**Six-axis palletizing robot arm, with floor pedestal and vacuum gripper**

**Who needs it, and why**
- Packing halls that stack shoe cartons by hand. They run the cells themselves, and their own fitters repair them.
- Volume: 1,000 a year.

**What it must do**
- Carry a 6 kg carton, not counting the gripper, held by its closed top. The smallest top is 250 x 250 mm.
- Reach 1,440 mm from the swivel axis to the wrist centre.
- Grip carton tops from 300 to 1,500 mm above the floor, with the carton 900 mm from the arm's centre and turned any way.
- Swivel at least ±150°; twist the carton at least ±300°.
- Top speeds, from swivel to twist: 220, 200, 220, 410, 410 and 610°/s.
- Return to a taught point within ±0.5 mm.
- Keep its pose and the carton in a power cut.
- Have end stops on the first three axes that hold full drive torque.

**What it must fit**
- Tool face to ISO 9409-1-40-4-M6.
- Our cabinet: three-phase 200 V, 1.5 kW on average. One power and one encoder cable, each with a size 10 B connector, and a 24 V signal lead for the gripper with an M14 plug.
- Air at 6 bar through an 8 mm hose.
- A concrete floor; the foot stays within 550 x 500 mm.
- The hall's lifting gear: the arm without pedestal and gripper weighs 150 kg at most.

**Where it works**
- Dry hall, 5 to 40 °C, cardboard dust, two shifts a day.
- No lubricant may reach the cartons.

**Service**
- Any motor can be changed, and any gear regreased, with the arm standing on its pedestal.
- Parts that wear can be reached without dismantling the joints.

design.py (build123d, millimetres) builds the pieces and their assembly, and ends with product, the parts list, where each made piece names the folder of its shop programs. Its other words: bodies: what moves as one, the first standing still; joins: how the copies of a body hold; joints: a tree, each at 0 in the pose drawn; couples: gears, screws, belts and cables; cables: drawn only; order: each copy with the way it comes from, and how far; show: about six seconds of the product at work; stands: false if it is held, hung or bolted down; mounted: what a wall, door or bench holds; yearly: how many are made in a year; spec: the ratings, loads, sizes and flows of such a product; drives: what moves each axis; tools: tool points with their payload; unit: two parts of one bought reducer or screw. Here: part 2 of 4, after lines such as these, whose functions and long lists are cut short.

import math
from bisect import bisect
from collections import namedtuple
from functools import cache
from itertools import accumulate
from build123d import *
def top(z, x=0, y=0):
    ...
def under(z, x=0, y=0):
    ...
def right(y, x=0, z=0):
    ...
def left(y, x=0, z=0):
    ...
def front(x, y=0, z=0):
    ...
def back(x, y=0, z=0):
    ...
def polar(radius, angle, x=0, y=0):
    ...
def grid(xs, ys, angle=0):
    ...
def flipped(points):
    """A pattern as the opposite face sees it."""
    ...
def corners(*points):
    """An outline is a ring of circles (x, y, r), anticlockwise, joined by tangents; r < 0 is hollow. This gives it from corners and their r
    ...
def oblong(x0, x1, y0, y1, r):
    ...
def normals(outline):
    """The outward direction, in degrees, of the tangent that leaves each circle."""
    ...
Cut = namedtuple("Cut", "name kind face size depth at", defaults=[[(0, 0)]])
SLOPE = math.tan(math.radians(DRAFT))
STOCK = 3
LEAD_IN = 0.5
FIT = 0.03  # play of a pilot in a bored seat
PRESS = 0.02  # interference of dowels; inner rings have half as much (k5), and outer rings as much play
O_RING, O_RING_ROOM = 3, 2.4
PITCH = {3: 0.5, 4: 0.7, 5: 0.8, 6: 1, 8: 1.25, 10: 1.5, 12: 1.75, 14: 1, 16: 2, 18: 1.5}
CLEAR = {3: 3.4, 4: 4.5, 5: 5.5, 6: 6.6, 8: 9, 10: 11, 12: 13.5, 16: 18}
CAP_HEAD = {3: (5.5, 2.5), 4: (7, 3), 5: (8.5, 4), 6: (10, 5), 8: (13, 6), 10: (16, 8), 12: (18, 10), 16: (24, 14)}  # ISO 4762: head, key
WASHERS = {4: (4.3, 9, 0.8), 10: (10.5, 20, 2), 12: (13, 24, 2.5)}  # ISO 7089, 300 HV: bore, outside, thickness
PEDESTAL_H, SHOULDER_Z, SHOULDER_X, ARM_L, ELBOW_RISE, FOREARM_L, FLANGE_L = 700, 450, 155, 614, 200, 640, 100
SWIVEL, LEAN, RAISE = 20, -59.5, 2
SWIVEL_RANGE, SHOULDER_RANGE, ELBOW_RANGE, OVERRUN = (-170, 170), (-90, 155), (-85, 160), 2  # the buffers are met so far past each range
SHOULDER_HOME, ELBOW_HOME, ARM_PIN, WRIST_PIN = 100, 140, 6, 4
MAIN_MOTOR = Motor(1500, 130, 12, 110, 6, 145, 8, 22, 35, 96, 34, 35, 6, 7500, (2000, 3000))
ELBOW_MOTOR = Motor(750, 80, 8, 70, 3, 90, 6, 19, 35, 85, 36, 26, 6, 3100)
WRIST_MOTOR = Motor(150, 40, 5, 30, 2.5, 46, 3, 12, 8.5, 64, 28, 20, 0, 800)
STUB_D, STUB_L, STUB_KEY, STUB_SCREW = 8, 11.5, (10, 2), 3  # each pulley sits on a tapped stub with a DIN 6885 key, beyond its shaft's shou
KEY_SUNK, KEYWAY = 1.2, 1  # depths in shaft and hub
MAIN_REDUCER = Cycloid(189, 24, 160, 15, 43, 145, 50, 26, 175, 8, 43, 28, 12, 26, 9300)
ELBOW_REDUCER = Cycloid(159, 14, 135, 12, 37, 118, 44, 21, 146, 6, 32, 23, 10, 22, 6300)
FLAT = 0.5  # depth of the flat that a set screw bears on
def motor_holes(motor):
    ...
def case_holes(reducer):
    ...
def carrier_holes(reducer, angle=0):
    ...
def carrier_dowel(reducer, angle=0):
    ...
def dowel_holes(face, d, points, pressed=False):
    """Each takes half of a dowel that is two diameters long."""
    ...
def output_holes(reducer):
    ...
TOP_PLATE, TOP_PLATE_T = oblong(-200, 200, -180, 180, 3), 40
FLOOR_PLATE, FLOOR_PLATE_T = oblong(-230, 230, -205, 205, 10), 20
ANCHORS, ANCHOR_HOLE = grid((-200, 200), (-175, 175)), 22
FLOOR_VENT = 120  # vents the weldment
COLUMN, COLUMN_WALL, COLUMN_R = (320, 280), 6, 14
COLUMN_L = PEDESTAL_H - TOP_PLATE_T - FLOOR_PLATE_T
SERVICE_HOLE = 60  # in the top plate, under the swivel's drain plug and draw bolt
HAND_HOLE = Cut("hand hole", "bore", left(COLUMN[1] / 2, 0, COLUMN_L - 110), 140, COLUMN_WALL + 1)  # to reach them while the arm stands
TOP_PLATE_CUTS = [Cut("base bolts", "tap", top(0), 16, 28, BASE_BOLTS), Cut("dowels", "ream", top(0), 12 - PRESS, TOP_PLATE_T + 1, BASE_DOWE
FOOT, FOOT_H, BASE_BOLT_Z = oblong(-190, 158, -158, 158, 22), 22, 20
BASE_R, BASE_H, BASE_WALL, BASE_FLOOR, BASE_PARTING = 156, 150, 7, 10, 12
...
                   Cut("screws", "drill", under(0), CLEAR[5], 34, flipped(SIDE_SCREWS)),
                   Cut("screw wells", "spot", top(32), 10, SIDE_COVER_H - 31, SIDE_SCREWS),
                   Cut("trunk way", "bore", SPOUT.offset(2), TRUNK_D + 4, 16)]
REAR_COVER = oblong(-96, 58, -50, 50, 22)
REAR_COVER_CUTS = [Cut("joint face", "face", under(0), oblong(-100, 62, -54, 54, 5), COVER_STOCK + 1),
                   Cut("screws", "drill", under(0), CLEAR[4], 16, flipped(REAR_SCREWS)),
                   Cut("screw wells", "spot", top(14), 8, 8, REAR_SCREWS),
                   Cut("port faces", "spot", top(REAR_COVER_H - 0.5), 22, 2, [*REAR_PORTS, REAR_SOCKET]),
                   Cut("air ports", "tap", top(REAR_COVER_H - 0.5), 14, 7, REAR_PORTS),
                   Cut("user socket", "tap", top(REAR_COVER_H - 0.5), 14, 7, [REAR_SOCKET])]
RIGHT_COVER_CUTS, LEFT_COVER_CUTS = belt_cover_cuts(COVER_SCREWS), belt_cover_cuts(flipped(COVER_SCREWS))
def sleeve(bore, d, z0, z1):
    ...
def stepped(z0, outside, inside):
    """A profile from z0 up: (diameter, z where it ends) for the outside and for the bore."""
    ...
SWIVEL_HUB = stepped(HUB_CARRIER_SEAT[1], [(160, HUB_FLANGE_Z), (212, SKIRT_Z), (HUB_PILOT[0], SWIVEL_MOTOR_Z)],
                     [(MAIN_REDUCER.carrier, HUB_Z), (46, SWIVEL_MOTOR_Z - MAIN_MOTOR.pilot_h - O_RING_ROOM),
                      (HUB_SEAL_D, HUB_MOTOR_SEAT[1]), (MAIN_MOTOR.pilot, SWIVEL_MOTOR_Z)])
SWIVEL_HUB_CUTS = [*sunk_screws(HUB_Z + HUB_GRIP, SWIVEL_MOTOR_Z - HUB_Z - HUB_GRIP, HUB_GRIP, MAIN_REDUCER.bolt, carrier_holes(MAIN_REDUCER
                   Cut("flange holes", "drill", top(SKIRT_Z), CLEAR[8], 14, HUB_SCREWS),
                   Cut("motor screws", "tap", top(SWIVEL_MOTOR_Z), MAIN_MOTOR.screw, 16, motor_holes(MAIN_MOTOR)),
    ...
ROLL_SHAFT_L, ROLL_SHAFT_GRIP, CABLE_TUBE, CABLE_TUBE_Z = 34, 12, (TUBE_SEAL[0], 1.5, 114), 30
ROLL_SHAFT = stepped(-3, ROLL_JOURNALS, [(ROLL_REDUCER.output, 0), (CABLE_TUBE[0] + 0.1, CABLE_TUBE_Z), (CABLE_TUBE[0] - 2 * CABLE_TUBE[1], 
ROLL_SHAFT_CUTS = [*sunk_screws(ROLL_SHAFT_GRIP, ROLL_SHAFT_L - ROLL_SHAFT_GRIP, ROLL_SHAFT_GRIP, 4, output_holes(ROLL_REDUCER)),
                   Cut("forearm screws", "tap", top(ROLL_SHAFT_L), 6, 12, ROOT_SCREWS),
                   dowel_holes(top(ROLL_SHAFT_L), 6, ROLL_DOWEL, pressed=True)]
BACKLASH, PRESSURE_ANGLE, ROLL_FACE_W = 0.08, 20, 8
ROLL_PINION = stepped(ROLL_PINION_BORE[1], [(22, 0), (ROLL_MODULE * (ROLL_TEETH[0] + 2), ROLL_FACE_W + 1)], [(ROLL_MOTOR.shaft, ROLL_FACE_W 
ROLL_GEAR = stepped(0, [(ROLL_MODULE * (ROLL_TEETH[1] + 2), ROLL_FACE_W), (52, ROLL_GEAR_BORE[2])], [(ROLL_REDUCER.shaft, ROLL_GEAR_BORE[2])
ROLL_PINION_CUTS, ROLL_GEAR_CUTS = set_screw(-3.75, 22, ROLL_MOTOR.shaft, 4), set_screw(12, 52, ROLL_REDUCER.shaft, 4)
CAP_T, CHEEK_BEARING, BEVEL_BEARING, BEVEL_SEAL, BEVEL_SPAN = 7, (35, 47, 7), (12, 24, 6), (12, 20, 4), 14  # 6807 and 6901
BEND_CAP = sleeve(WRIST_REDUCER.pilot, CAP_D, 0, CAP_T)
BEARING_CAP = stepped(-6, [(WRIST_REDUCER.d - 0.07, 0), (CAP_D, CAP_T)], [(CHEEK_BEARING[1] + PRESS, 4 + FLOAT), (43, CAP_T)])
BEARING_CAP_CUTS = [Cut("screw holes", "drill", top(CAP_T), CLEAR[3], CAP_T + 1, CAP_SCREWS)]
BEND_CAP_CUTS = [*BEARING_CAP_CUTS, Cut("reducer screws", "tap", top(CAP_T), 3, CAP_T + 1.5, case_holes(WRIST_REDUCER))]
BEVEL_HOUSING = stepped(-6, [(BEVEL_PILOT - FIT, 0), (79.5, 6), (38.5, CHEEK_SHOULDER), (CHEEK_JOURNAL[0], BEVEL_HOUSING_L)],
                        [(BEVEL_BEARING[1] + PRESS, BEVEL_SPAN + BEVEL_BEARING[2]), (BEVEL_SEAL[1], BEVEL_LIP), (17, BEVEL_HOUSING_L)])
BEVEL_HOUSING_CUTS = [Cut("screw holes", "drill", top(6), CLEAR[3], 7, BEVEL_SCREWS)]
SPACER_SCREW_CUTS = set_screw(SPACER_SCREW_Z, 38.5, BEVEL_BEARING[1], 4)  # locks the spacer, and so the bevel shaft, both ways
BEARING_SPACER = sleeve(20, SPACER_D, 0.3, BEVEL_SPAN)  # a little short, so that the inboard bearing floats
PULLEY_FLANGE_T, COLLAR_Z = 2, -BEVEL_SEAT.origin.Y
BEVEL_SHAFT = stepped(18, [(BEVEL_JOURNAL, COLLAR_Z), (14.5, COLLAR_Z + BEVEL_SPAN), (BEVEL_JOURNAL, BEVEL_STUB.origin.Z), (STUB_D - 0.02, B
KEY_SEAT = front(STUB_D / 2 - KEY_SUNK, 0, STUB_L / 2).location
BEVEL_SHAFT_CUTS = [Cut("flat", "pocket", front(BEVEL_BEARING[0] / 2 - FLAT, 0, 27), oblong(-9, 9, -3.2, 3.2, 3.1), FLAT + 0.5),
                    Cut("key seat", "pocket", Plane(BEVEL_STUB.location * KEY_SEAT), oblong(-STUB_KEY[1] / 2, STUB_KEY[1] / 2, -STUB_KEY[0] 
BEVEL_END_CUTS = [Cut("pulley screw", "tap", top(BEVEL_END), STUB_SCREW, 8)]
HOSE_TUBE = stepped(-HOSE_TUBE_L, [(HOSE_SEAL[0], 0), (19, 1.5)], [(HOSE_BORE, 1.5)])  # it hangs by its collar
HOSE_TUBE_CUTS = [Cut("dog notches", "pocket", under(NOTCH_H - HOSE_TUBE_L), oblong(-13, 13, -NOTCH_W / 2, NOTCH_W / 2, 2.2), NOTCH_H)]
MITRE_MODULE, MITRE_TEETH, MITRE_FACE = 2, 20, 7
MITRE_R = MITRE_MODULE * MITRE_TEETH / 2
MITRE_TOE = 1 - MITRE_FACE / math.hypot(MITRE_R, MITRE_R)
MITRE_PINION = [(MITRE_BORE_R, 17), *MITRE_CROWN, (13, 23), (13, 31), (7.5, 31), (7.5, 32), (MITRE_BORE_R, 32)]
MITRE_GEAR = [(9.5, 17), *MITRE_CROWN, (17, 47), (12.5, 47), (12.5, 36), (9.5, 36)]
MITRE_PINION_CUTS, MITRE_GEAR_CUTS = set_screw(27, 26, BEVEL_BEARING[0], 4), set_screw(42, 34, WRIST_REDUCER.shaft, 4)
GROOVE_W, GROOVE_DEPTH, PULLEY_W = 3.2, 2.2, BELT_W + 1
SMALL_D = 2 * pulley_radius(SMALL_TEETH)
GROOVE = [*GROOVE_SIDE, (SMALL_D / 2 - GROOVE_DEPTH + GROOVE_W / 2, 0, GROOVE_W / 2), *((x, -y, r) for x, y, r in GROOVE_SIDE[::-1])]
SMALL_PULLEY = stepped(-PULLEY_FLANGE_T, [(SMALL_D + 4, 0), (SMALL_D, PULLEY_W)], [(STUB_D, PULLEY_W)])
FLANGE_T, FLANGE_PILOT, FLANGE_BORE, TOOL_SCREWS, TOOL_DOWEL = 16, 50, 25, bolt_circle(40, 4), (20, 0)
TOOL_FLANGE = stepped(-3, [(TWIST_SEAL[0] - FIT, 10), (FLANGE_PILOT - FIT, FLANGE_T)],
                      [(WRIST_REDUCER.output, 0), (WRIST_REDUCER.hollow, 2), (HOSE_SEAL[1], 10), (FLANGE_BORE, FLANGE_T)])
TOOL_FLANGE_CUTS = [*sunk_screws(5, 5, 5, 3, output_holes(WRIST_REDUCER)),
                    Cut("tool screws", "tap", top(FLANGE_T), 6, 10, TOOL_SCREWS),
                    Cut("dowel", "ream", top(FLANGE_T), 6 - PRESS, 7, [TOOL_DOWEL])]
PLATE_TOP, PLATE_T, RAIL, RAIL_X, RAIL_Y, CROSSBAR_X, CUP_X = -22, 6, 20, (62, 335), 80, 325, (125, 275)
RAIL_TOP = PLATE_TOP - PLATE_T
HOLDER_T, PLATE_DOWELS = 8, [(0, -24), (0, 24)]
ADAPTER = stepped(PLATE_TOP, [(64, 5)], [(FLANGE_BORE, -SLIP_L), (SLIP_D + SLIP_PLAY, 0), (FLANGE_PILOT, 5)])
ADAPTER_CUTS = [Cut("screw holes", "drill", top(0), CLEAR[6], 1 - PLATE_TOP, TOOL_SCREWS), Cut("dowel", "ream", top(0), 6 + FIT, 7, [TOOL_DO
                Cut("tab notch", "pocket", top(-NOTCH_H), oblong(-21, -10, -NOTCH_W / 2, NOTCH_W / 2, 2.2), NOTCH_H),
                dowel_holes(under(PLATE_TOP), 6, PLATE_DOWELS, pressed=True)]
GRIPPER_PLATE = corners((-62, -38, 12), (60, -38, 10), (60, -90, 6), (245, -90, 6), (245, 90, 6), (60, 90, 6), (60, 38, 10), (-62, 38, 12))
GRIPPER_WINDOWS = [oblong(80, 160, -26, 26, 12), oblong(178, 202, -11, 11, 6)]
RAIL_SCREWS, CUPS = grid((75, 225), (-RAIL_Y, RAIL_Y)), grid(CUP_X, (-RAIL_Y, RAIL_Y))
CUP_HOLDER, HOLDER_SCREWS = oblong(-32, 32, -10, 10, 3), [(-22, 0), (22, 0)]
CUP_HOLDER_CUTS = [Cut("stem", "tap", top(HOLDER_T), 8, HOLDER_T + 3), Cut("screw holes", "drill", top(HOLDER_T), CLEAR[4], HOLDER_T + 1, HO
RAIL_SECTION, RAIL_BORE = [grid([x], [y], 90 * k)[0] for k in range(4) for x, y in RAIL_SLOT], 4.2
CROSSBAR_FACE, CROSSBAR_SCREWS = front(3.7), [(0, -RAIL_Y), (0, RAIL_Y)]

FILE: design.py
CROSSBAR_CUTS = [Cut("counterbores", "spot", CROSSBAR_FACE, 8, 7, CROSSBAR_SCREWS), Cut("screw holes", "drill", CROSSBAR_FACE, CLEAR[4], 9, CROSSBAR_SCREWS)]
EJECTOR, VALVE, SWITCH, MANIFOLD = top(PLATE_TOP, 165, -52), top(PLATE_TOP, 226, -52), top(PLATE_TOP, 165, 52), under(RAIL_TOP, 190)
EARS, EAR_T = [(0, -17), (0, 17)], 4
HOSE_ELBOW_Z, MANIFOLD_INLET, COLLET = -110, back(-20, 0, 35), 7.6  # a push-in collet bites into the 8 mm tube
GRIPPER_PLATE_CUTS = [Cut("unit screws", "tap", top(PLATE_T), 4, PLATE_T + 2, [(unit.origin.X, unit.origin.Y + y) for unit in (EJECTOR, VALVE, SWITCH, MANIFOLD) for _, y in EARS]),
                      dowel_holes(top(PLATE_T), 6, PLATE_DOWELS), Cut("homing pin", "ream", top(PLATE_T), WRIST_PIN, PLATE_T + 1, TWIST_PIN)]

# Plates
CONNECTOR_PLATE = oblong(-107, 107, 10, 144, 6)
MAIN_SOCKETS, SOCKET_WINDOW, SOCKET_SCREWS = [(-70, 77), (-4, 77)], (35, 62), grid((-16, 16), (-41.5, 41.5))  # size 10 B
PANEL_SOCKET, PANEL_AIR, PANEL_GREASE, PANEL_EARTH = (40, 115), (76, 115), (56, 97), (-37, 110)
BOARD, BOARD_T, BOARD_AT, BOARD_HOLES, STANDOFF_L = (62, 40), 1.6, (54, 69), grid((-27, 27), (-16, 16)), 10
BOARD_SOCKETS = [(16, 8), (-17, 8), (16, -6)]  # pack, encoders, new pack
BATTERY_AT, BATTERY_SCREWS = (53, 37), [(-31, 0), (31, 0)]


def shifted(points, *origins):
    return [(x + x0, y + y0) for x0, y0 in origins for x, y in points]


CONNECTOR_PLATE_CUTS = [Cut("socket, battery and earth screws", "tap", top(PANEL_T), 4, PANEL_T + 2, shifted(SOCKET_SCREWS, *MAIN_SOCKETS) + shifted(BATTERY_SCREWS, BATTERY_AT) + [PANEL_EARTH]),
                        Cut("user socket and air inlet", "tap", top(PANEL_T), 14, PANEL_T + 3, [PANEL_SOCKET, PANEL_AIR]),
                        Cut("swivel grease inlet", "tap", top(PANEL_T), 8, PANEL_T + 3, [PANEL_GREASE]),
                        Cut("standoffs", "ream", top(PANEL_T), 4.2, PANEL_T + 1, shifted(BOARD_HOLES, BOARD_AT))]
BOX_COVER, BOX_COVER_T = corners((-181, 178, 24), (69, 178, 32), (69, 244, 20), (-3, 299, 20), (-181, 299, 4)), 2
BOX_JUNCTION, BOX_JUNCTION_SCREWS = (-88, 243), [(-14, 0), (14, 0)]
LEAD_BRACKET, LEAD_BRACKET_T = oblong(-25, 25, -130, 10, 4), 5
TIE_SLOTS = grid((-15, 15), (-108, -66))
SHELF_PLATE, SHELF_PLATE_T = oblong(-53, 35, -40, 40, 4), 8
MOTOR_PLATE_CUTS = [Cut("motor screws", "tap", top(MOTOR_PLATE_T), WRIST_MOTOR.screw, MOTOR_PLATE_T + 2, motor_holes(WRIST_MOTOR))]

# Where the links stand
BASE = Pos(0, 0, PEDESTAL_H)
TURRET = BASE * Rot(0, 0, SWIVEL)
ARM = TURRET * Pos(SHOULDER_X, 0, SHOULDER_Z) * Rot(0, LEAN, 0)
HOUSING = ARM * Pos(0, 0, ARM_L) * Rot(0, -LEAN - RAISE, 0)
FOREARM = HOUSING * Pos(0, 0, ELBOW_RISE)
WRIST = FOREARM * Pos(FOREARM_L, 0, 0) * Rot(0, RAISE, 0)
HAND = WRIST * Pos(0, 0, -FLANGE_L) * Rot(0, 0, -SWIVEL)
UPRIGHT = Plane((0, 0, 0), (0, 0, 1), (0, 1, 0))  # rows that run up z and part on a y plane
OVER = Rot(180, 0, 0)


# ---------------------------------------------------------------- Sketches and features

def arcs(outline):
    """Each circle of an outline with the direction where its arc starts, and its sweep."""
    ways = normals(outline)
    return [(x, y, r, ways[k - 1], (ways[k] - ways[k - 1]) % math.copysign(360, r)) for k, (x, y, r) in enumerate(outline)]


def sketch(outline, inset=0):
    spans = [[polar(r - inset, start + sweep * f, x, y) for f in (0, 0.5, 1)] for x, y, r, start, sweep in arcs(outline)]
    with BuildSketch() as flat:
        with BuildLine():
            for k, span in enumerate(spans):
                Line(spans[k - 1][2], span[0])
                ThreePointArc(*span)
        make_face()
    return flat.face()


def blended(points):
    """Lines and arcs through points (u, v), or (u, v, radius) where the corner is blended."""
    edges, here = [], Vector(*points[0])
    for before, point, after in zip(points, points[1:], points[2:] + [None]):
        corner = Vector(*point[:2])
        if len(point) == 2:
            edges.append(Edge.make_line(here, corner))
            here = corner
            continue
        a, b = ((Vector(*p[:2]) - corner).normalized() for p in (before, after))
        reach = point[2] / math.tan(math.radians(a.get_angle(b)) / 2)
        edges += [Edge.make_line(here, corner + a * reach), Edge.make_tangent_arc(corner + a * reach, -a, corner + b * reach)]
        here = corner + b * reach
    return edges


def drafted(low, parting, high, r_low=0, r_high=0, inset=0):
    """The flank (inset, height) of a cast body: widest at its parting, with an edge radius at each end."""
    def half(end, r):
        lean = inset + SLOPE * abs(end - parting)
        return [] if end == parting else [(lean, end, r), (lean + r, end)] if r else [(lean, end)]
    return half(low, r_low)[::-1] + [(inset, parting)] + half(high, r_high)


def slab(outline, flank, plane=Plane.XY):
    """A flank swept round an outline, closed at both ends."""
    faces, ring = [Pos(0, 0, height) * sketch(outline, inset) for inset, height in (flank[0], flank[-1])], arcs(outline)
    for (x, y, r, start, sweep), (x1, y1, r1, way, _) in zip(ring, ring[1:] + ring[:1]):
        enter, leave = (Plane(polar(r, a, x, y), polar(-1, a), polar(1, a + 90)) for a in (start, way))
        for edge in blended(flank):
            faces.append(Face.revolve(enter * edge, abs(sweep), Axis((x, y, 0), (0, 0, sweep))))
            faces.append(Face.extrude(leave * edge, Vector(polar(r1, way, x1, y1)) - leave.origin))
    return plane * Solid(Shell(faces)).fix()


def drum(points, plane=Plane.XY):
    """A body of revolution about a plane's normal, through points (r, z) or (r, z, blend radius)."""
    return plane * Solid.revolve(Plane.XZ * Face(Wire(blended(points + points[:1]))), 360, Axis.Z)


def boss(r, height, plane, blend=2):
    """A drafted round pad, of radius r at its top."""
    return drum([(0, 0), (r + SLOPE * height, 0), (r, height, blend), (0, height)], plane)


def broken(profile, size=LEAD_IN):
    """A turned profile (r, z), anticlockwise, with a lead-in on every square outside corner."""
    out = []
    for k, point in enumerate(profile):
        a, b = (Vector(*p) - Vector(*point) for p in (profile[k - 1], profile[(k + 1) % len(profile)]))
        if point[0] > 0 and b.cross(a).Z > 0 and abs(a.dot(b)) < 1e-6 and min(a.length, b.length) > 2.2 * size:
            out += [tuple(Vector(*point) + way.normalized() * size)[:2] for way in (a, b)]
        else:
            out.append(point)
    return out


def turn(profile, size=LEAD_IN):
    revolve(Plane.XZ * Face(Wire.make_polygon(broken(profile, size))), Axis.Z)


def places(face, points):
    return [face.location * Pos(*point) for point in points]


def pilot_drill(cut):
    """Diameter and full depth of the drill that makes a hole, or goes before its tap or reamer."""
    if cut.kind == "tap":
        return round(cut.size - PITCH[cut.size], 1), cut.depth + 2 * PITCH[cut.size]
    return (round(cut.size - 0.2, 1) if cut.size < 13 else math.floor(cut.size) - 0.25, cut.depth + 1) if cut.kind == "ream" else (cut.size, cut.depth)


def hole_profile(cut):
    r = cut.size / 2
    if cut.kind == "spot":
        return sleeve(0, cut.size, 0, cut.depth)
    if cut.kind == "bore":
        return sleeve(0, cut.size, -cut.depth, 0)
    if cut.kind == "seat":
        return [(0, -cut.depth), (r, -cut.depth), (r, -LEAD_IN), (r + LEAD_IN, 0), (0, 0)]
    d, depth = pilot_drill(cut)
    step = [] if cut.kind == "drill" else [(d / 2, -cut.depth), (r, -cut.depth)]
    return [(0, -depth - 0.3 * d), (d / 2, -depth), *step, (r, 0), (0, 0)]


def machine(cuts):
    for cut in cuts:
        if cut.kind in ("face", "pocket"):
            extrude(cut.face * sketch(cut.size), cut.depth, cut.face.z_dir, mode=Mode.SUBTRACT)
        elif cut.kind == "slot":
            extrude(cut.face * sketch(cut.size), cut.depth, -cut.face.z_dir, mode=Mode.SUBTRACT)
        else:
            add([place * drum(hole_profile(cut)) for place in places(cut.face, cut.at)], mode=Mode.SUBTRACT)


def block(x0, x1, y0, y1, z0, z1, mode=Mode.ADD):
    with Locations((x0, y0, z0)):
        Box(x1 - x0, y1 - y0, z1 - z0, align=Align.MIN, mode=mode)


def pierce(d, points):
    with Locations(*points):
        Hole(d / 2)


def section(x, y0, y1, z0, z1, n, mid):
    """A link's outline across X: y0 to y1 wide at its parting mid, z0 to z1 high. n (above, below): 2 is an ellipse, 6 nearly square."""
    y, half, edges = (y0 + y1) / 2, (y1 - y0) / 2, []
    for high, power in zip((z1 - mid, z0 - mid), n):
        lean = min(SLOPE * abs(high), 0.6 * half)
        turns = [k * math.pi / 400 for k in range(401)]
        rise = [abs(math.sin(t)) ** (2 / power) if 0 < k < 400 else 0 for k, t in enumerate(turns)]
        fine = [Vector(x, y + (half - lean * r) * math.copysign(abs(math.cos(t)) ** (2 / power), math.cos(t)), mid + high * r) for t, r in zip(turns, rise)]
        run = [0, *accumulate((b - a).length for a, b in zip(fine, fine[1:]))]
        spots = [(bisect(run, s := run[-1] * k / 12) - 1, s) for k in range(1, 12)]
        points = [fine[0], *(fine[i] + (fine[i + 1] - fine[i]) * ((s - run[i]) / (run[i + 1] - run[i])) for i, s in spots), fine[-1]]
        ways = [Vector(0, -lean, way * high).normalized() * (run[-1] / 12) for way in (1, -1)]
        edges.append(Edge.make_spline(points, ways, parameters=list(range(13)), scale=False))
    return Wire(edges)


def barrel(row, depth):
    """Rows that close an end as a hub about Z."""
    x, y0, y1, z0, z1, n, mid = row
    y, out = (y0 + y1) / 2, []
    for f in (0.12, 0.2, 0.3, 0.4, 0.5, 0.6, 0.7, 0.8, 0.87, 0.93, 0.97, 0.99, 1):
        fz = 1 - (1 - f) ** 4 * 1.3
        out.append((x + depth * (1 - math.sqrt(1 - f * f)), y + (y0 - y) * f, y + (y1 - y) * f, mid + (z0 - mid) * fz, mid + (z1 - mid) * fz, n, mid))
    return out


def even(rows):
    """Rows at even steps, on curves through the given ones that never overshoot them."""
    flat = [(*r[:5], *(r[5] if isinstance(r[5], tuple) else (r[5], r[5])), r[6]) for r in rows]
    steps = [math.hypot(b[0] - a[0], max(abs(v - u) for u, v in zip(a[1:5], b[1:5]))) for a, b in zip(flat, flat[1:])]
    rates = [[(v - u) / h for u, v in zip(a, b)] for a, b, h in zip(flat, flat[1:], steps)]
    slopes = [rates[0], *([2 * p * q / (p + q) if p * q > 0 else 0 for p, q in zip(a, b)] for a, b in zip(rates, rates[1:])), rates[-1]]
    out, count = [], min(max(round(sum(steps) / 15), 12), 40)
    for i in range(count):
        s, k = i * sum(steps) / (count - 1), 0
        while k < len(steps) - 1 and s > steps[k]:
            s, k = s - steps[k], k + 1
        t, h = s / steps[k], steps[k]
        r = [(1 + 2 * t) * (1 - t) ** 2 * a + t * (1 - t) ** 2 * h * p + t * t * (3 - 2 * t) * b + t * t * (t - 1) * h * q
             for a, b, p, q in zip(flat[k], flat[k + 1], slopes[k], slopes[k + 1])]
        out.append((*r[:5], (r[5], r[6]), r[7]))
    return out


def body(rows, plane, wall=0, hubs=None):
    """A smooth loft along a plane's X through rows (x, y0, y1, z0, z1, n, mid); with a wall, the room inside it."""
    rows = [(x, y0 + wall, y1 - wall, z0 + wall, z1 - wall, n, mid) for x, y0, y1, z0, z1, n, mid in rows]
    if hubs:
        rows = barrel(rows[0], hubs[0]) + rows[1:-1] + barrel(rows[-1], -hubs[1])[::-1]
    return Solid.make_loft([plane * section(*row) for row in even(rows)])


# ---------------------------------------------------------------- Castings: the skin with its stock, the rooms that cores leave, then machining

def base_box(rear):
    side = [(rear + 12, 12 - BASE_BOX_W, 12), (-131, -BASE_BOX_W - BASE_BLEND, -BASE_BLEND)]
    outline = [*side, (0, 0, BASE_R - 1.3), *((x, -y, r) for x, y, r in side[::-1])]
    return slab(outline, drafted(BASE_BOX_Z[0], BASE_PARTING, BASE_BOX_Z[1], 0, 4))


@cache
def base_skin():
    rim = BASE_H + STOCK
    with BuildPart() as skin:
        add(slab(FOOT, drafted(-STOCK, BASE_PARTING, FOOT_H, 0, 3)))
        add(drum([(0, BASE_PARTING), (BASE_R - 1, BASE_PARTING), (BASE_R - 4, rim), (0, rim)]))
        add(base_box(BASE_REAR - 30).split(PANEL.offset(STOCK), Keep.BOTTOM))
        wedge = [(*tuple(flank.from_local_coords((r, -side * STOCK)))[:2], 3) for side, flank in STOP_FLANKS for r in SWIVEL_STOP[::side]]
        add(slab(corners(*wedge), drafted(BASE_BOX_Z[1] - 2, BASE_BOX_Z[1] - 2, SWIVEL_STOP_TOP + STOCK)))
    return skin.part


@cache
def base_room():
    seat, inner = SWIVEL_SEAT.origin.Z + STOCK, BASE_R - BASE_WALL
    with BuildPart() as room:
        add(drum([(0, BASE_FLOOR), (74, BASE_FLOOR, 6), (75, seat), (98, seat), (100, BASE_FLOOR, 4), (inner - 1, BASE_FLOOR, 4), (inner - 4, BASE_H + 10), (0, BASE_H + 10)]))
        add(slab(oblong(BASE_REAR + 12, -108, BASE_WALL - BASE_BOX_W, BASE_BOX_W - BASE_WALL, 14), drafted(14, 24, BASE_BOX_Z[1] - BASE_WALL, 5, 5)))
        extrude(SERVICE_PAD * sketch(oblong(-28, 14, -30, 17, 4)), 18, -SERVICE_PAD.z_dir, mode=Mode.SUBTRACT)
        add(slab(BASE_MOUTH, drafted(-24, 12, 12), PANEL))
    return room.part


def make_base():
    with BuildPart() as base:
        add(base_skin())
        add(base_room(), mode=Mode.SUBTRACT)
        machine(SOLE_CUTS + BASE_CUTS + BASE_JIG_CUTS)
    return base.part


def gear_room(seat, reducer, motor, length, belly_r):
    """The greased room between a cycloidal reducer and its motor."""
    r, neck = reducer.pilot / 2 - 5, motor.pilot / 2 - 5
    belly = [(belly_r, 23 - length, 8), (belly_r, -25, 8)]
    return drum([(0, -length - 10), (neck, -length - 10), (neck, 23 - length, 3), *belly, (r, -25, 3), (r, 10), (0, 10)], seat)


def stop_blocks(stop, plane):
    """The two blocks that a lug's buffers meet, each with its face on a radius."""
    reach, inner, outer = STOP_SPAN + OVERRUN, stop.r - stop.buffer / 2, stop.r + stop.buffer / 2 + 2
    starts = (stop.angle - stop.limits[1] - reach - BLOCK_ARC, stop.angle - stop.limits[0] + reach)
    outlines = [corners(*((*polar(r, start + arc), 4) for r, arc in ((inner, 0), (outer, 0), (outer, BLOCK_ARC), (inner, BLOCK_ARC)))) for start in starts]
    return [slab(outline, drafted(-10, 0, -BLOCK_Y, 2, 2, SLOPE * stop.y), plane) for outline in outlines]


def stop_lug(stop):
    inner, outer, span = stop.r - stop.buffer / 2 - 3, stop.r + stop.buffer / 2 + 5, math.radians(STOP_SPAN)
    flank = [(r, r * math.tan(span) - (stop.buffer - STOCK) / math.cos(span)) for r in (inner, outer)]
    outline = corners(*((*point, 4) for point in flipped(flank) + flank[::-1]))
    return slab(outline, drafted(-stop.y - stop.buffer / 2 - 0.5, -ARM_PARTING, -ARM_PARTING, 2, inset=SLOPE * (ARM_PARTING - stop.y)),
                right(0, 0, stop.z).rotated((0, -stop.angle, 0)))


@cache
def turret_skin():
    axis, pad = (SHOULDER_X, SHOULDER_Z), SHOULDER_MOTOR_SEAT.origin.Y + STOCK
    with BuildPart() as skin:
        add(body(DOME, UPRIGHT))
        add(slab(CHEEK, drafted(-CHEEK_W, 0, CHEEK_W, 13, 13), right(0)))
        fillet(skin.edges(Select.NEW), 5)
        add([boss(98, pad - 20, right(-20, *axis)), boss(88, pad - 20, left(20, *axis))])
        add(stop_blocks(SHOULDER_STOP, right(0, *axis)))
        add(slab(CABLE_BOX, drafted(-10, 0, STOCK - CABLE_BOX_FACE.origin.Y, inset=-3), right(0)))
        add(slab(oblong(-78, -12, 262, 309, 10), drafted(-BRACKET_FACE.origin.Y - STOCK, 0, 0), right(0)))
        for (x0, x1, half), z0, z1 in ((SWIVEL_LUG, SKIRT_Z - 2, SWIVEL_LUG_TOP), (TURRET_EAR, TURRET_EAR_Z, WELL_Z[0] - 0.5)):
            add(slab(oblong(x0, x1, z0, z1, 3), drafted(-half, 0, half, 1.5, 1.5), right(0)))
    return skin.part


@cache
def turret_rooms():
    box_y = -CABLE_BOX_FACE.origin.Y
    with BuildPart() as hollow:
        add(drum(DOME_ROOM))
        add(slab(CABLE_BOX, drafted(60, 70, box_y - 14, 0, 5, 9), right(0)))
        add(slab(CHEEK_ROOM, drafted(10 - CHEEK_W, 0, CHEEK_W - 10, 6, 6), right(0)))
        add(slab(WELL, [(-10, 130), (-10, WELL_Z[1])]), mode=Mode.SUBTRACT)
        add(boss(108, 57, top(130), 8), mode=Mode.SUBTRACT)
        add(slab(oblong(95, 170, 130, SWIVEL_LUG_TOP, 3), drafted(-SWIVEL_LUG[2], 0, SWIVEL_LUG[2]), right(0)), mode=Mode.SUBTRACT)  # a rib from the hub's seat to the lug
        add(slab(CABLE_BOX_MOUTH, drafted(box_y - 24, box_y + 10, box_y + 10), right(0)))
        add(slab(oblong(-45, 34, -21, 21, 8), drafted(-TRUNK_Y - 21, -TRUNK_Y - 15, box_y + 10, 4), TRUNK_OUTLET))
    well = slab(WELL, [(6, WELL_Z[0]), (0, WELL_Z[0], 4), (0, WELL_Z[1], 4), (6, WELL_Z[1])])
    return hollow.part, well, gear_room(SHOULDER_SEAT, MAIN_REDUCER, MAIN_MOTOR, 2 * SHOULDER_MOTOR_SEAT.origin.Y, MAIN_REDUCER.d / 2 - 1)


def make_turret():
    with BuildPart() as turret:
        add(turret_skin())
        add(turret_rooms(), mode=Mode.SUBTRACT)
        machine(TURRET_CUTS)
    return turret.part


@cache
def lower_arm_skin():
    with BuildPart() as skin:
        add(body(ARM_ROWS, UPRIGHT, hubs=(SHOULDER_HUB_R, ELBOW_HUB_R)))
        for z, r in ((0, SHOULDER_HUB_R), (ARM_L, ELBOW_HUB_R)):  # skirts over the reducers' noses
            add(drum([(0, -6), (r + 1.2, -6, 4), (r + 1.5, 0), (r, ARM_INNER + 2 - ARM_PARTING, 2), (0, ARM_INNER + 2 - ARM_PARTING)], left(ARM_PARTING, 0, z)))
        add([slab(ear, drafted(-ARM_INNER, -ARM_PARTING, 4 - ARM_PARTING, 3, 2), plane) for plane, ear in ARM_EARS])
        add([stop_lug(SHOULDER_STOP), stop_lug(ELBOW_STOP)])
    return skin.part


@cache
def lower_arm_room():
    with BuildPart() as room:
        add(body(ARM_ROOM, UPRIGHT, ARM_WALL))
        block(-120, 120, -220, SCOOP_Y + 12, 0, SCOOP_FLOORS[0], Mode.SUBTRACT)
        block(-120, 120, -220, SCOOP_Y + 12, SCOOP_FLOORS[1], ARM_L, Mode.SUBTRACT)
        add([boss(9, 22, left(ARM_SOCKET_Y - 12, *at)) for at in ARM_SOCKETS], mode=Mode.SUBTRACT)
        add(lower_arm_scoops())
    return room.part


def lower_arm_scoops():
    return [slab(scoop, drafted(-SCOOP_Y, 5 - SCOOP_Y, 215, 4), right(0)) for scoop in SCOOPS]


def make_lower_arm():
    with BuildPart() as arm:
        add(lower_arm_skin())
        add(lower_arm_room(), mode=Mode.SUBTRACT)
        machine(ARM_CUTS + ARM_JIG_CUTS)
    return arm.part


@cache
def elbow_housing_skin():
    pad = STOCK - ELBOW_SEAT.origin.Y
    with BuildPart() as skin:
        add(body(HEAD, right(0)))
        add(slab(STRUT, drafted(-STRUT_W, 0, STRUT_W, 16, 16), right(0)))
        fillet(skin.edges(Select.NEW), 10)
        add(slab(SIDE_COVER, drafted(-10, 0, STOCK - SIDE_FACE.origin.Y, 5), right(0)))
        add([boss(ELBOW_REDUCER.d / 2, pad - 10, right(-10)), boss(58, ELBOW_MOTOR_SEAT.origin.Y + STOCK - 10, left(10))])
        add(stop_blocks(ELBOW_STOP, right(0)))
        add(slab(SHELF, drafted(-33, 0, 33, 3, 3), right(0)))
    return skin.part

@cache
def elbow_housing_rooms():
    wall = ROLL_MOTOR_SEAT.origin.X
    with BuildPart() as hollow:
        add(body(HEAD_ROOM, right(0)))
        add(slab(STRUT_ROOM, drafted(8 - STRUT_W, 0, STRUT_W - 8, 6, 6), right(0)))
        add(slab(HEAD_MOUTH, drafted(-24, 10, 10), REAR_FACE))
        add(slab(SIDE_WINDOW, drafted(20, 90, 90), right(0)))
        extrude(front(wall - STOCK, 0, ELBOW_RISE) * sketch(GEAR_CASE), 40, (1, 0, 0), mode=Mode.SUBTRACT)
        extrude(front(wall + BULKHEAD_T, 0, ELBOW_RISE) * sketch(GEAR_ROOM), HEAD_ROOM[-1][0] - wall - BULKHEAD_T, (1, 0, 0))
        add([drum(sleeve(0, d, -BULKHEAD_T - 1, STOCK + 1), seat) for d, seat in ((23, TUBE_SEAL_SEAT), (38, ROLL_MOTOR_SEAT))])
        add(drum([(0, -20), (40, -20), (40, STOCK), (52, STOCK), (53, 80), (0, 80)], ROLL_SEAT))
    return hollow.part, gear_room(ELBOW_SEAT, ELBOW_REDUCER, ELBOW_MOTOR, ELBOW_MOTOR_SEAT.origin.Y - ELBOW_SEAT.origin.Y, ELBOW_BELLY_R)


def make_elbow_housing():
    with BuildPart() as housing:
        add(elbow_housing_skin())
        add(elbow_housing_rooms(), mode=Mode.SUBTRACT)
        machine(HOUSING_CUTS + SHELF_CUTS + BREATHER_CUTS)
    return housing.part


@cache
def forearm_skin():
    floor, rim = FORK_WALL_Y + 2, RIM + SLOPE * FORK_Y
    with BuildPart() as skin:
        add(slab(FOREARM_SIDE, drafted(-FORK_Y - STOCK, 0, FORK_Y + STOCK), right(0)))
        add(body(ROOT, right(0)))
        for side in (1, -1):  # the belts' troughs
            add(slab(FOREARM_SIDE, [(rim + 3, side * floor), (rim + 0.6, side * floor, 2), (rim - 0.4, side * (FORK_Y + 10))], right(0)), mode=Mode.SUBTRACT)
    return skin.part


@cache
def forearm_room():
    with BuildPart() as room:
        extrude(right(0) * sketch(CHANNEL), FORK_GAP, both=True)
        add(slab(MOTOR_ROOM, drafted(-FORK_GAP, 0, FORK_GAP, 3, 3), right(0)))
        for x0, x1 in LEAD_WINDOWS:
            extrude(top(20) * sketch(oblong(x0, x1, -40, 40, 8)), 18, (0, 0, 1))
        add(motor_windows())
    return room.part


def motor_windows():
    return [window for seat in (BEND_MOTOR_SEAT, TWIST_MOTOR_SEAT)
            for window in (slab(MOTOR_WINDOW, drafted(-12, -12, 30), seat), boss(ENCODER_WINDOW / 2, 30, seat.offset(12 - 2 * FORK_WALL_Y).reverse()))]


def make_forearm():
    with BuildPart() as forearm:
        add(forearm_skin())
        add(forearm_room(), mode=Mode.SUBTRACT)
        machine(RIM_CUTS + FORK_CUTS + ROOT_CUTS)
    return forearm.part


@cache
def wrist_body_skin():
    side = WRIST_W + STOCK
    with BuildPart() as skin:
        add(drum([(0, -side), (WRIST_R - SLOPE * side, -side, 5), (WRIST_R, 0), (WRIST_R - SLOPE * side, side, 5), (0, side)], right(0)))
        add(body(WRIST_HEAD, UPRIGHT))
    return skin.part


@cache
def wrist_body_room():
    with BuildPart() as room:
        add(drum(stepped(-60, [(77, -40), (58, -32), (24, -21), (58, 41), (75, 60)], [(0, 60)]), right(0)))
        add(drum(stepped(-100, [(77, -59), (40, -10)], [(0, -10)])))
    return room.part


def make_wrist_body():
    with BuildPart() as wrist:
        add(wrist_body_skin())
        add(wrist_body_room(), mode=Mode.SUBTRACT)
        machine(WRIST_CUTS)
    return wrist.part


def with_bosses(room, screws, r, height):
    with BuildPart() as rest:
        add(room)
        with Locations(*[(x, y, height / 2) for x, y in screws]):
            Cone(r, r + SLOPE * (height + 12), height + 12, mode=Mode.SUBTRACT)
    return rest.part


def dish(outline, height, blend, inset, screws, boss_r):
    """The skin of a cover, and its room with a boss for each screw."""
    room = slab(outline, drafted(-COVER_STOCK - 3, -COVER_STOCK - 3, height - COVER_WALL, 0, blend - COVER_WALL, inset + COVER_WALL))
    return slab(outline, drafted(-COVER_STOCK, -COVER_STOCK, height, 0, blend, inset)), with_bosses(room, screws, boss_r, height)


def cover(skin, room, cuts):
    with BuildPart() as piece:
        add(skin)
        add(room, mode=Mode.SUBTRACT)
        machine(cuts)
    return piece.part


def side_cover_form(wall, start):
    """The pillow over the connectors and the spout that leads the trunk in."""
    inset = wall - SLOPE * SIDE_FACE.origin.Y
    with BuildPart() as form:
        add(slab([*SIDE_COVER[3:6], (127, 156, 35)], drafted(start, start, SIDE_COVER_H - wall, 0, 26 - wall, inset)))
        add(slab([*SIDE_COVER[:2], (152, 156, 9), (124, 184, 9)], drafted(start, start, SIDE_COVER_H - 3 - wall, 0, 6 - wall, wall)))
    return form.part


@cache
def side_cover_forms():
    return side_cover_form(0, -COVER_STOCK), with_bosses(side_cover_form(COVER_WALL, -COVER_STOCK - 3), SIDE_SCREWS, 8, SIDE_COVER_H)


def make_side_cover():
    return cover(*side_cover_forms(), SIDE_COVER_CUTS)


@cache
def rear_cover_forms():
    return dish(REAR_COVER, REAR_COVER_H, 7, 0, REAR_SCREWS, 6)


def make_rear_cover():
    return cover(*rear_cover_forms(), REAR_COVER_CUTS)


@cache
def right_cover_forms():
    return dish(FOREARM_SIDE, BELT_COVER_H, 8, SLOPE * FORK_Y, COVER_SCREWS, 8)


def make_right_belt_cover():
    return cover(*right_cover_forms(), RIGHT_COVER_CUTS)


def left_cover_forms():
    return [mirror(form, Plane.XZ) for form in right_cover_forms()]


def make_left_belt_cover():
    return cover(*left_cover_forms(), LEFT_COVER_CUTS)


# ---------------------------------------------------------------- Plates and sections

def make_floor_plate():
    with BuildPart() as plate:
        extrude(sketch(FLOOR_PLATE), FLOOR_PLATE_T)
        pierce(ANCHOR_HOLE, ANCHORS)
        pierce(FLOOR_VENT, [(0, 0)])
    return plate.part


def make_column():
    with BuildPart() as column:
        with BuildSketch():
            RectangleRounded(*COLUMN, COLUMN_R)
            RectangleRounded(*(side - 2 * COLUMN_WALL for side in COLUMN), COLUMN_R - COLUMN_WALL, mode=Mode.SUBTRACT)
        extrude(amount=COLUMN_L)
        machine([HAND_HOLE])
    return column.part


def make_top_plate():
    with BuildPart() as plate:
        extrude(sketch(TOP_PLATE), TOP_PLATE_T, (0, 0, -1))
        pierce(SERVICE_HOLE, [(0, 0)])
        machine(TOP_PLATE_CUTS)
    return plate.part


def make_connector_plate():
    with BuildPart() as plate:
        extrude(sketch(CONNECTOR_PLATE), PANEL_T)
        with BuildSketch(), Locations(*MAIN_SOCKETS):
            RectangleRounded(*SOCKET_WINDOW, 3)
        extrude(amount=PANEL_T, mode=Mode.SUBTRACT)
        pierce(CLEAR[5], PANEL_SCREWS)
        machine(CONNECTOR_PLATE_CUTS)
    return plate.part


def make_battery_board():
    with BuildPart() as board:
        Box(*BOARD, BOARD_T, align=(Align.CENTER, Align.CENTER, Align.MIN))
        pierce(3.2, BOARD_HOLES)
    return board.part


def make_box_cover():
    with BuildPart() as cover:
        extrude(sketch(BOX_COVER), BOX_COVER_T)
        pierce(CLEAR[5], BOX_SCREWS + shifted(BOX_JUNCTION_SCREWS, BOX_JUNCTION))
    return cover.part


def make_lead_bracket():
    with BuildPart() as bracket:
        extrude(sketch(LEAD_BRACKET), LEAD_BRACKET_T)
        with BuildSketch(), Locations(*TIE_SLOTS):
            SlotOverall(20, 5, rotation=90)
        extrude(amount=LEAD_BRACKET_T, mode=Mode.SUBTRACT)
        pierce(CLEAR[5], BRACKET_SCREWS)
    return bracket.part


def make_shelf_plate():
    with BuildPart() as plate:
        extrude(sketch(SHELF_PLATE), SHELF_PLATE_T)
        pierce(CLEAR[6], SHELF_SCREWS)
    return plate.part


def make_motor_plate():
    with BuildPart() as plate:
        extrude(sketch(MOTOR_PLATE), MOTOR_PLATE_T)
        with BuildSketch(), Locations(*MOTOR_PLATE_SCREWS):
            SlotCenterToCenter(3, CLEAR[4])  # slid to tension the belt
        extrude(amount=MOTOR_PLATE_T, mode=Mode.SUBTRACT)
        pierce(WRIST_MOTOR.pilot + 0.4, [(0, 0)])
        machine(MOTOR_PLATE_CUTS)
    return plate.part


def make_seal_plate():
    with BuildPart() as plate:
        extrude(sketch(SEAL_PLATE), SEAL_PLATE_T)
        pierce(TWIST_SEAL[0] + 2, [(0, 0)])
        pierce(CLEAR[4], SEAL_PLATE_SCREWS)
        pierce(WRIST_PIN + 1.5, TWIST_PIN)
    return plate.part


def make_pulley_washer():
    with BuildPart() as washer:  # it clamps the pulley to its shoulder, and is the belt's outer flange
        Cylinder(round(SMALL_D + 4) / 2, PULLEY_FLANGE_T, align=(Align.CENTER, Align.CENTER, Align.MIN))
        pierce(CLEAR[STUB_SCREW], [(0, 0)])
    return washer.part


def make_gripper_plate():
    with BuildPart() as plate:
        extrude(sketch(GRIPPER_PLATE), PLATE_T)
        for window in GRIPPER_WINDOWS:
            extrude(sketch(window), PLATE_T, mode=Mode.SUBTRACT)
        pierce(FLANGE_BORE, [(0, 0)])
        pierce(CLEAR[6], TOOL_SCREWS)
        pierce(CLEAR[4], RAIL_SCREWS)
        machine(GRIPPER_PLATE_CUTS)
    return plate.part


def make_cup_holder():
    with BuildPart() as holder:
        extrude(sketch(CUP_HOLDER), HOLDER_T)
        machine(CUP_HOLDER_CUTS)
    return holder.part


def slotted_profile(length, cuts=()):
    with BuildPart() as profile:
        with BuildSketch():
            Polygon(*RAIL_SECTION, align=None)
            Circle(RAIL_BORE / 2, mode=Mode.SUBTRACT)
        extrude(amount=length / 2, both=True)
        machine(cuts)
    return profile.part


def make_rail():
    return slotted_profile(RAIL_X[1] - RAIL_X[0])


def make_crossbar():
    return slotted_profile(2 * RAIL_Y + RAIL, CROSSBAR_CUTS)


def tube(d, wall, length):
    with BuildPart() as piece:
        with BuildSketch():
            Circle(d / 2)
            Circle(d / 2 - wall, mode=Mode.SUBTRACT)
        extrude(amount=-length)
    return piece.part


def make_cable_tube():
    return tube(*CABLE_TUBE)


# ---------------------------------------------------------------- Turned pieces, gears and pulleys

def turned(profile, cuts=(), lead_in=LEAD_IN):
    with BuildPart() as piece:
        turn(profile, lead_in)
        machine(cuts)
    return piece.part


def make_swivel_hub():
    return turned(SWIVEL_HUB, SWIVEL_HUB_CUTS)


def make_roll_shaft():
    return turned(ROLL_SHAFT, ROLL_SHAFT_CUTS)


def make_bend_cap():
    return turned(BEND_CAP, BEND_CAP_CUTS)


def make_bearing_cap():
    return turned(BEARING_CAP, BEARING_CAP_CUTS)


def make_bevel_housing():
    return turned(BEVEL_HOUSING, BEVEL_HOUSING_CUTS + SPACER_SCREW_CUTS)


def make_bearing_spacer():
    return turned(BEARING_SPACER)


def make_bevel_shaft():
    return turned(BEVEL_SHAFT, BEVEL_SHAFT_CUTS + BEVEL_END_CUTS)


def make_hose_tube():
    return turned(HOSE_TUBE, HOSE_TUBE_CUTS)


def make_tool_flange():
    return turned(TOOL_FLANGE, TOOL_FLANGE_CUTS)


def make_gripper_adapter():
    return turned(ADAPTER, ADAPTER_CUTS)


def gap_flank(module, teeth, radii):
    """Points on the involute that bounds a tooth gap on +x."""
    pitch, pressure = module * teeth / 2, math.radians(PRESSURE_ANGLE)
    half = (math.pi * module / 2 + BACKLASH) / (2 * pitch) - math.tan(pressure) + pressure
    rolls = [math.acos(min(pitch * math.cos(pressure) / r, 1)) for r in radii]
    return [polar(r, math.degrees(half + math.tan(a) - a)) for r, a in zip(radii, rolls)]


def spur_gear(profile, teeth, width, cuts):
    pitch = ROLL_MODULE * teeth / 2
    flank = gap_flank(ROLL_MODULE, teeth, [pitch + ROLL_MODULE * k for k in (-1.25, 0, 1.2)])
    with BuildPart() as gear:
        turn(profile)
        with BuildSketch(mode=Mode.PRIVATE) as gap:
            with BuildLine():
                sides = ThreePointArc(*flank), ThreePointArc(*flipped(flank))
                for end in (0, 1):
                    Line(sides[0] @ end, sides[1] @ end)
            make_face()
        with BuildSketch(), PolarLocations(0, teeth):
            add(gap.sketch)
        extrude(amount=width, dir=(0, 0, 1), mode=Mode.SUBTRACT)
        machine(cuts)
    return gear.part


def make_roll_pinion():
    return spur_gear(ROLL_PINION, ROLL_TEETH[0], ROLL_FACE_W + 1, ROLL_PINION_CUTS)


def make_roll_gear():
    return spur_gear(ROLL_GEAR, ROLL_TEETH[1], ROLL_FACE_W, ROLL_GEAR_CUTS)


def mitre_gap(scale=1):
    """A tooth gap with a full round root on the back cone; it shrinks toward the apex."""
    cone = math.hypot(MITRE_R, MITRE_R)
    flank = gap_flank(MITRE_MODULE, 2 * cone / MITRE_MODULE, [cone + MITRE_MODULE * k for k in (-0.8, 0.1, 1.2)])
    root = (flank[0][0] - flank[0][1], 0)
    plane = Plane((0, 0, 2 * MITRE_R), (1, 0, -1), (1, 0, 1))
    one, other, (bottom,) = ([plane.from_local_coords(p) * scale for p in points] for points in (flank, flipped(flank), [root]))
    return [Edge.make_three_point_arc(*one[::-1]), Edge.make_three_point_arc(one[0], bottom, other[0]),
            Edge.make_three_point_arc(*other), Edge.make_line(other[2], one[2])]


def mitre(profile, cuts):
    gap = Solid.make_loft([Wire(mitre_gap(MITRE_TOE - 0.03)), Wire(mitre_gap(1.03))], ruled=True)
    with BuildPart() as gear:
        turn(profile)
        with PolarLocations(0, MITRE_TEETH):
            add(gap, mode=Mode.SUBTRACT)
        machine(cuts)
    return gear.part


def make_mitre_pinion():
    return mitre(MITRE_PINION, MITRE_PINION_CUTS)


def make_mitre_gear():
    return mitre(MITRE_GEAR, MITRE_GEAR_CUTS)


def make_small_pulley():
    groove = sketch(GROOVE)
    with BuildPart() as wheel:
        turn(SMALL_PULLEY)
        with BuildSketch(), PolarLocations(0, SMALL_TEETH):
            add(groove)
        extrude(amount=PULLEY_W, mode=Mode.SUBTRACT)
        block(0, STUB_D / 2 + KEYWAY, -STUB_KEY[1] / 2, STUB_KEY[1] / 2, -PULLEY_FLANGE_T, PULLEY_W, Mode.SUBTRACT)
    return wheel.part


# ---------------------------------------------------------------- Bought drives

def blind(d, depth, face, points):
    with Locations(*places(face, points)):
        Cylinder(d / 2, depth, align=(Align.CENTER, Align.CENTER, Align.MAX), mode=Mode.SUBTRACT)


def make_key():
    with BuildPart() as key:
        with BuildSketch():
            SlotOverall(*STUB_KEY, rotation=90)
        extrude(amount=STUB_KEY[1])
    return key.part


def pulley_stub(shoulder):
    add(drum(sleeve(0, STUB_D - 0.02, 0, STUB_L), shoulder))
    add(shoulder.location * KEY_SEAT * make_key())
    blind(STUB_SCREW, 8, shoulder.offset(STUB_L), [(0, 0)])


def motor_section(motor):
    """The square frame, relieved at the corners for the screws."""
    across = motor.circle - CAP_HEAD[motor.screw][0] - 3
    with BuildSketch() as frame:
        Rectangle(motor.square, motor.square)
        Rectangle(across, across, rotation=45, mode=Mode.INTERSECT)
        fillet(frame.vertices(), motor.square / 16)
    return frame.face()


def power_socket(motor):
    return -0.68 * motor.square, 0, motor.stator - 0.18 * motor.square


def encoder_socket(motor):
    return -0.6 * motor.square, 0, motor.stator + motor.brake + motor.encoder / 2


def socket(motor, tip):
    add(drum(stepped(0, [(0.17 * motor.square, 0.07 * motor.square), (0.21 * motor.square, 0.24 * motor.square)], [(0, 0.24 * motor.square)]), front(*tip)))


def make_stator(motor):
    with BuildPart() as stator:
        with BuildSketch():
            Rectangle(motor.square, motor.square)
            Circle(motor.circle / 2 + 1.1 * motor.screw, mode=Mode.INTERSECT)
        extrude(amount=motor.flange)
        extrude(motor_section(motor), motor.stator, (0, 0, 1))
        turn(sleeve(0, motor.pilot - FIT, -motor.pilot_h, 1))
        socket(motor, power_socket(motor))
        blind(0.55 * motor.square, motor.stator - motor.flange - 6, top(motor.stator - 6), [(0, 0)])
        pierce(motor.shaft + 0.06, [(0, 0)])
        pierce(CLEAR[motor.screw], motor_holes(motor))
    return stator.part


def make_rotor(motor):
    shaft, disc, end = motor.shaft - 0.02, motor.stator + motor.brake / 2, motor.stator + motor.brake + motor.encoder / 2
    with BuildPart() as rotor:
        turn(stepped(-motor.shaft_l, [(shaft, motor.flange + 0.1), (0.55 * motor.square - 1, motor.stator - 6.1), (shaft, disc - 2),
                                      (0.6 * motor.square, disc + 2), (shaft, end - 1), (0.5 * motor.square, end)], [(0, end)]))
        if motor is WRIST_MOTOR:
            pulley_stub(under(-motor.shaft_l))
        elif motor.key:  # DIN 6885, and a tapped end for the input gear's draw bolt
            block(0, motor.shaft / 2 + 2.5, -motor.key / 2, motor.key / 2, 2 - motor.shaft_l, -motor.pilot_h - 4)
            blind(motor.screw, 20, under(-motor.shaft_l), [(0, 0)])
        else:
            block(motor.shaft / 2 - FLAT, motor.shaft, -motor.shaft, motor.shaft, -motor.shaft_l, -motor.pilot_h - 1, Mode.SUBTRACT)
    return rotor.part


def make_brake(motor):
    with BuildPart() as brake:
        extrude(top(motor.stator) * motor_section(motor), motor.brake, (0, 0, 1))
        blind(0.6 * motor.square + 2, 4.6, top(motor.stator + motor.brake / 2 + 2.3), [(0, 0)])
        blind(motor.shaft + 1, motor.brake, top(motor.stator + motor.brake), [(0, 0)])
    return brake.part


def make_encoder(motor):
    foot, r = motor.stator + motor.brake, 0.41 * motor.square
    with BuildPart() as encoder:
        add(drum([(0, foot), (r, foot), (r, foot + motor.encoder, 3), (0, foot + motor.encoder)]))
        socket(motor, encoder_socket(motor))
        blind(0.6 * motor.square, motor.encoder - 4, top(foot + motor.encoder - 4), [(0, 0)])
    return encoder.part


def make_cycloid_case(unit):
    with BuildPart() as case:
        turn(stepped(-unit.pilot_h, [(unit.pilot - FIT, 0), (unit.d, unit.flange), (unit.pilot - 3, unit.nose)],
                     [(unit.carrier + 0.05, 2), (unit.carrier - 9.9, unit.flange - 2), (unit.carrier + 0.05, unit.nose)]))
        pierce(CLEAR[unit.screw], case_holes(unit))
    return case.part


def make_cycloid_carrier(unit):
    spur = (unit.carrier - unit.bore) / 4 - 3
    with BuildPart() as carrier:
        turn(stepped(-unit.pilot_h, [(unit.carrier - FIT, 1.9), (unit.carrier - 10, unit.flange - 1.9), (unit.carrier - FIT, unit.out)], [(unit.bore + 2, unit.out)]))
        with Locations(*[(0, side * (unit.bore / 2 + spur + 0.5), -unit.rear) for side in (1, -1)]):  # the cranks' spur gears
            Cylinder(spur, unit.rear - unit.pilot_h + 1, align=(Align.CENTER, Align.CENTER, Align.MIN))
        blind(unit.bolt, 2 * unit.bolt, top(unit.out), carrier_holes(unit))
        blind(8 - PRESS, 8, top(unit.out), carrier_dowel(unit))
    return carrier.part


def make_input_gear(unit, motor, case_seat, motor_seat):
    """It comes loose with its reducer, and a bolt draws it against the end of the motor's shaft."""
    tip = min(motor_seat.to_local_coords(case_seat.offset(-length).origin).Z for length in (unit.rear, unit.pilot_h - 1))
    mouth = -motor.pilot_h - 2
    with BuildPart() as gear:
        turn(stepped(tip, [(unit.bore, -motor.shaft_l - 8), (motor.shaft + 18, mouth)], [(CLEAR[motor.screw], -motor.shaft_l), (motor.shaft, mouth)]))
        block(0, motor.shaft / 2 + 2.8, -motor.key / 2 - 0.01, motor.key / 2 + 0.01, -motor.shaft_l, mouth, Mode.SUBTRACT)
    return gear.part

def make_wave_case(unit):
    with BuildPart() as case:
        turn(stepped(-unit.pilot_h, [(unit.pilot - FIT, 0), (unit.d - FIT, unit.flange)],
                     [(unit.shaft + 0.06, 3), (unit.output + 0.05, 8), (unit.output - 3.9, unit.flange - 2), (unit.output + 0.05, unit.flange)]))
        pierce(CLEAR[unit.screw], case_holes(unit))
    return case.part


def make_wave_output(unit):
    with BuildPart() as output:
        turn(stepped(3.1, [(unit.output - FIT, 7.9), (unit.output - 4, unit.flange - 1.9), (unit.output - FIT, unit.out)],
                     [(0.7 * unit.output + 0.2, 13), (unit.shaft + 0.06, unit.out - 3), (unit.hollow, unit.out)]))
        blind(unit.screw, 2 * unit.screw + 3, top(unit.out), output_holes(unit))
    return output.part


def make_wave_generator(unit):
    with BuildPart() as generator:
        turn(stepped(-unit.shaft_l, [(unit.shaft - 0.02, 3.1), (0.7 * unit.output, 12.9), (unit.shaft - 0.02, unit.out - 4)], [(unit.hollow, unit.out - 4)]))
        if unit.hollow:
            block(unit.shaft / 2 - FLAT, unit.shaft, -unit.shaft, unit.shaft, -unit.shaft_l, -unit.pilot_h - 1, Mode.SUBTRACT)
        else:
            pulley_stub(under(-unit.shaft_l))
    return generator.part


def make_belt(centres):
    wheels = [(0, 0, SMALL_D / 2), (centres, 0, SMALL_D / 2)]
    with BuildPart() as belt:  # its teeth are left off
        extrude(sketch(wheels, -BELT_T), BELT_W)
        extrude(sketch(wheels), BELT_W, mode=Mode.SUBTRACT)
    return belt.part


# ---------------------------------------------------------------- Standard parts and fittings

def race(bore, d, width, play=0):
    # Where the rings meet. The floating bearings' balls are drawn as a ridge, and the others' left out
    land, balls = (round(bore + share * (d - bore), 1) + 2 * play for share in (0.32, 0.7))
    ridge = [(land, width / 4 - play), (balls, 3 * width / 4 + play)] if (bore, d, width) != BEVEL_BEARING else []
    return [*ridge, (land, width)]


def make_inner_ring(bore, d, width):
    return turned(stepped(0, race(bore, d, width), [(bore, width)]), lead_in=0.3)


def make_outer_ring(bore, d, width):
    return turned(stepped(0, [(d, width)], race(bore, d, width, 0.05)), lead_in=0.3)


def make_lip_seal(bore, d, width):
    r, outer, t = bore / 2, d / 2, min((d - bore) / 7.5, 2)
    return turned([(r, t / 2), (r + t, t / 2), (r + 1.5 * t, width - t), (outer - t, width - t), (outer - t, 0), (outer, 0), (outer, width), (r + t / 2, width), (r, 1.25 * t)],
                  lead_in=t / 4)


def make_o_ring(seat):
    with BuildPart() as ring:
        Torus((seat - O_RING) / 2, O_RING / 2)
    return ring.part


def hex_socket(key, z, depth):
    with BuildSketch(top(z), mode=Mode.PRIVATE) as hexagon:
        RegularPolygon(key / 2, 6, major_radius=False)
    extrude(hexagon.sketch, depth, (0, 0, -1), mode=Mode.SUBTRACT)


@cache
def make_screw(standard, d, length):
    head, key = CAP_HEAD[d]
    tip = [(0, -length), (d / 2 - min(0.12 * d, 0.6), -length), (d / 2, min(0.12 * d, 0.6) - length), (d / 2, 0)]
    with BuildPart() as screw:
        if standard == "ISO4762":
            add(drum([*tip, (head / 2, 0), (head / 2, 0.9 * d), (0.45 * head, d), (0, d)]))
            hex_socket(key, d, 0.55 * d)
        elif standard == "ISO7380":
            add(drum([*tip, (0.95 * d, 0), (0.95 * d, 0.1 * d), (0.6 * d, 0.55 * d, 0.4 * d), (0, 0.55 * d)]))
            hex_socket(0.62 * d, 0.55 * d, 0.33 * d)
        else:
            add(drum([*tip, (0, 0)]))
            hex_socket(d / 2, 0, d / 2)
    return screw.part


def make_dowel(d, length):
    return turned(sleeve(0, d, 0, length), lead_in=0.6)


def make_washer(screw):
    bore, d, thickness = WASHERS[screw]
    with BuildPart() as washer:
        add(drum(sleeve(bore, d, 0, thickness)))
    return washer.part


def make_standoff():
    with BuildPart() as standoff:
        add(drum(sleeve(3, 4.2, 0, STANDOFF_L)))
    return standoff.part


def make_slot_nut():
    with BuildPart() as nut:
        with BuildSketch(Plane.YZ):
            Polygon((-2.9, -0.3), (-2.9, -1.8), (-5.2, -1.8), (-5.2, -3.3), (-3.5, -5), (3.5, -5), (5.2, -3.3), (5.2, -1.8), (2.9, -1.8), (2.9, -0.3), align=None)
        extrude(amount=5, both=True)
        pierce(4, [(0, 0)])
    return nut.part


def make_buffer(stop):
    return turned(stepped(-1.5 * stop.stud, [(stop.stud, 0), (stop.buffer, stop.buffer)], [(0, stop.buffer)]), lead_in=1)


def make_swivel_buffer():
    with BuildPart() as pad:
        extrude(sketch(SWIVEL_BUFFER), SWIVEL_BUFFER_T)
        pierce(CLEAR[4], BUFFER_SCREWS)
    return pad.part


def make_grease_nipple():
    return turned(stepped(-7, [(8, 0), (13, 4), (9, 12)], [(2, 10), (0, 12)]))


def make_bulkhead_nipple():
    return turned(stepped(-20, [(6, -7), (8, 0), (13, 4), (9, 12)], [(3, 10), (0, 12)]))


def make_grease_union():
    return turned(stepped(-7, [(8, 0), (13, 4), (11, 16)], [(4, 4), (6, 16)]))


def make_breather():
    return turned(stepped(-7, [(8, 0), (13, 3), (10, 9)], [(4, 7), (0, 9)]))


def make_drain_plug():
    with BuildPart() as plug:
        turn(sleeve(0, DRAIN, -8, 0))
        hex_socket(8, 0, 4)
    return plug.part


def chain_form(wall, start, end):
    """The two runs, each swept so many degrees from the fold, and the fold between them."""
    inner, outer, half = CHAIN_R[0] + wall, CHAIN_R[1] - wall, CHAIN_H / 2 - wall
    with BuildPart() as form:
        add(drum(sleeve(2 * (CHAIN_BEND - half), 2 * (CHAIN_BEND + half), 0, outer + 1), front(0)))
        add(drum(sleeve(2 * inner, 2 * outer, -CHAIN_Z, CHAIN_Z)), mode=Mode.INTERSECT)
        split(bisect_by=Plane.XZ)
        for z, sweep in ((-CHAIN_BEND, start), (CHAIN_BEND, end)):
            revolve(Plane.XZ * Face(Wire.make_polygon(sleeve(2 * inner, 2 * outer, z - half, z + half))), Axis.Z, sweep)
    return form.part


def make_energy_chain():
    start, end, floor = CHAIN_START - CHAIN_FOLD, CHAIN_END + SWIVEL - CHAIN_FOLD, BASE_FLOOR - CHAIN_Z
    with BuildPart() as chain:  # its links are drawn as one
        add(chain_form(0, start, end))
        add(chain_form(CHAIN_WALL, start - 3, end - 3), mode=Mode.SUBTRACT)
        for d, r, inside in CHAIN_LANES.values():  # the clamp at each end grips each line
            for side, sweep in ((-1, start), (1, end)):
                add(drum(sleeve(0, d + 0.2, -5, 5), right(0, r, side * (CHAIN_BEND - inside))).rotate(Axis.Z, sweep - 1.5), mode=Mode.SUBTRACT)
        revolve(Plane.XZ * Face(Wire.make_polygon(sleeve(2 * CHAIN_R[0], 2 * CHAIN_R[1], floor, floor + CHAIN_WALL))), Axis.Z, start + 9)
        pierce(CLEAR[5], [grid([x], [y], -CHAIN_FOLD)[0] for x, y in CHAIN_SCREWS])
    return chain.part


def make_chain_bracket():
    foot, inner, outer = CHAIN_Z + CHAIN_BEND + CHAIN_H / 2 + 0.5 - SKIRT_Z, CHAIN_R[0] + 4, CHAIN_R[1] - 6
    with BuildPart() as bracket:
        block(inner, outer, -25, 0, foot, foot + 3)
        block(inner, outer, -25, -22, foot, 0)
        block(inner, outer, -45, -22, -3, 0)
        pierce(CLEAR[5], grid(*CHAIN_BRACKET_SCREWS))
    return bracket.part


def make_outlet_grommet():
    half = [(0, 20.3), (-19, 20.3), (-19, 27), (-23, 27)]
    with BuildPart() as grommet:  # slanted like the wall; its lip takes the trunk's pull
        with BuildSketch(top(-TRUNK_Y - 18)):
            Polygon(*((x - y * math.tan(math.radians(23)), y) for x, y in half + flipped(half)[::-1]), align=None)
        extrude(amount=TRUNK_Y + 18 - CABLE_BOX_FACE.origin.Y)
        add(drum(sleeve(0, TRUNK_D + 0.2, -40, 15), front(0, 0, -TRUNK_Y)), mode=Mode.SUBTRACT)
    return grommet.part


def make_grommet():
    return turned(stepped(-10, [(26, -8), (22, 0), (28, 3)], [(16, 3)]))


def make_spout_bush():
    return turned(stepped(-8.5, [(TRUNK_D + 6, -6.5), (TRUNK_D + 4, 0), (TRUNK_D + 10, 12)], [(TRUNK_D + 0.6, 0), (TRUNK_D + 3, 12)]))
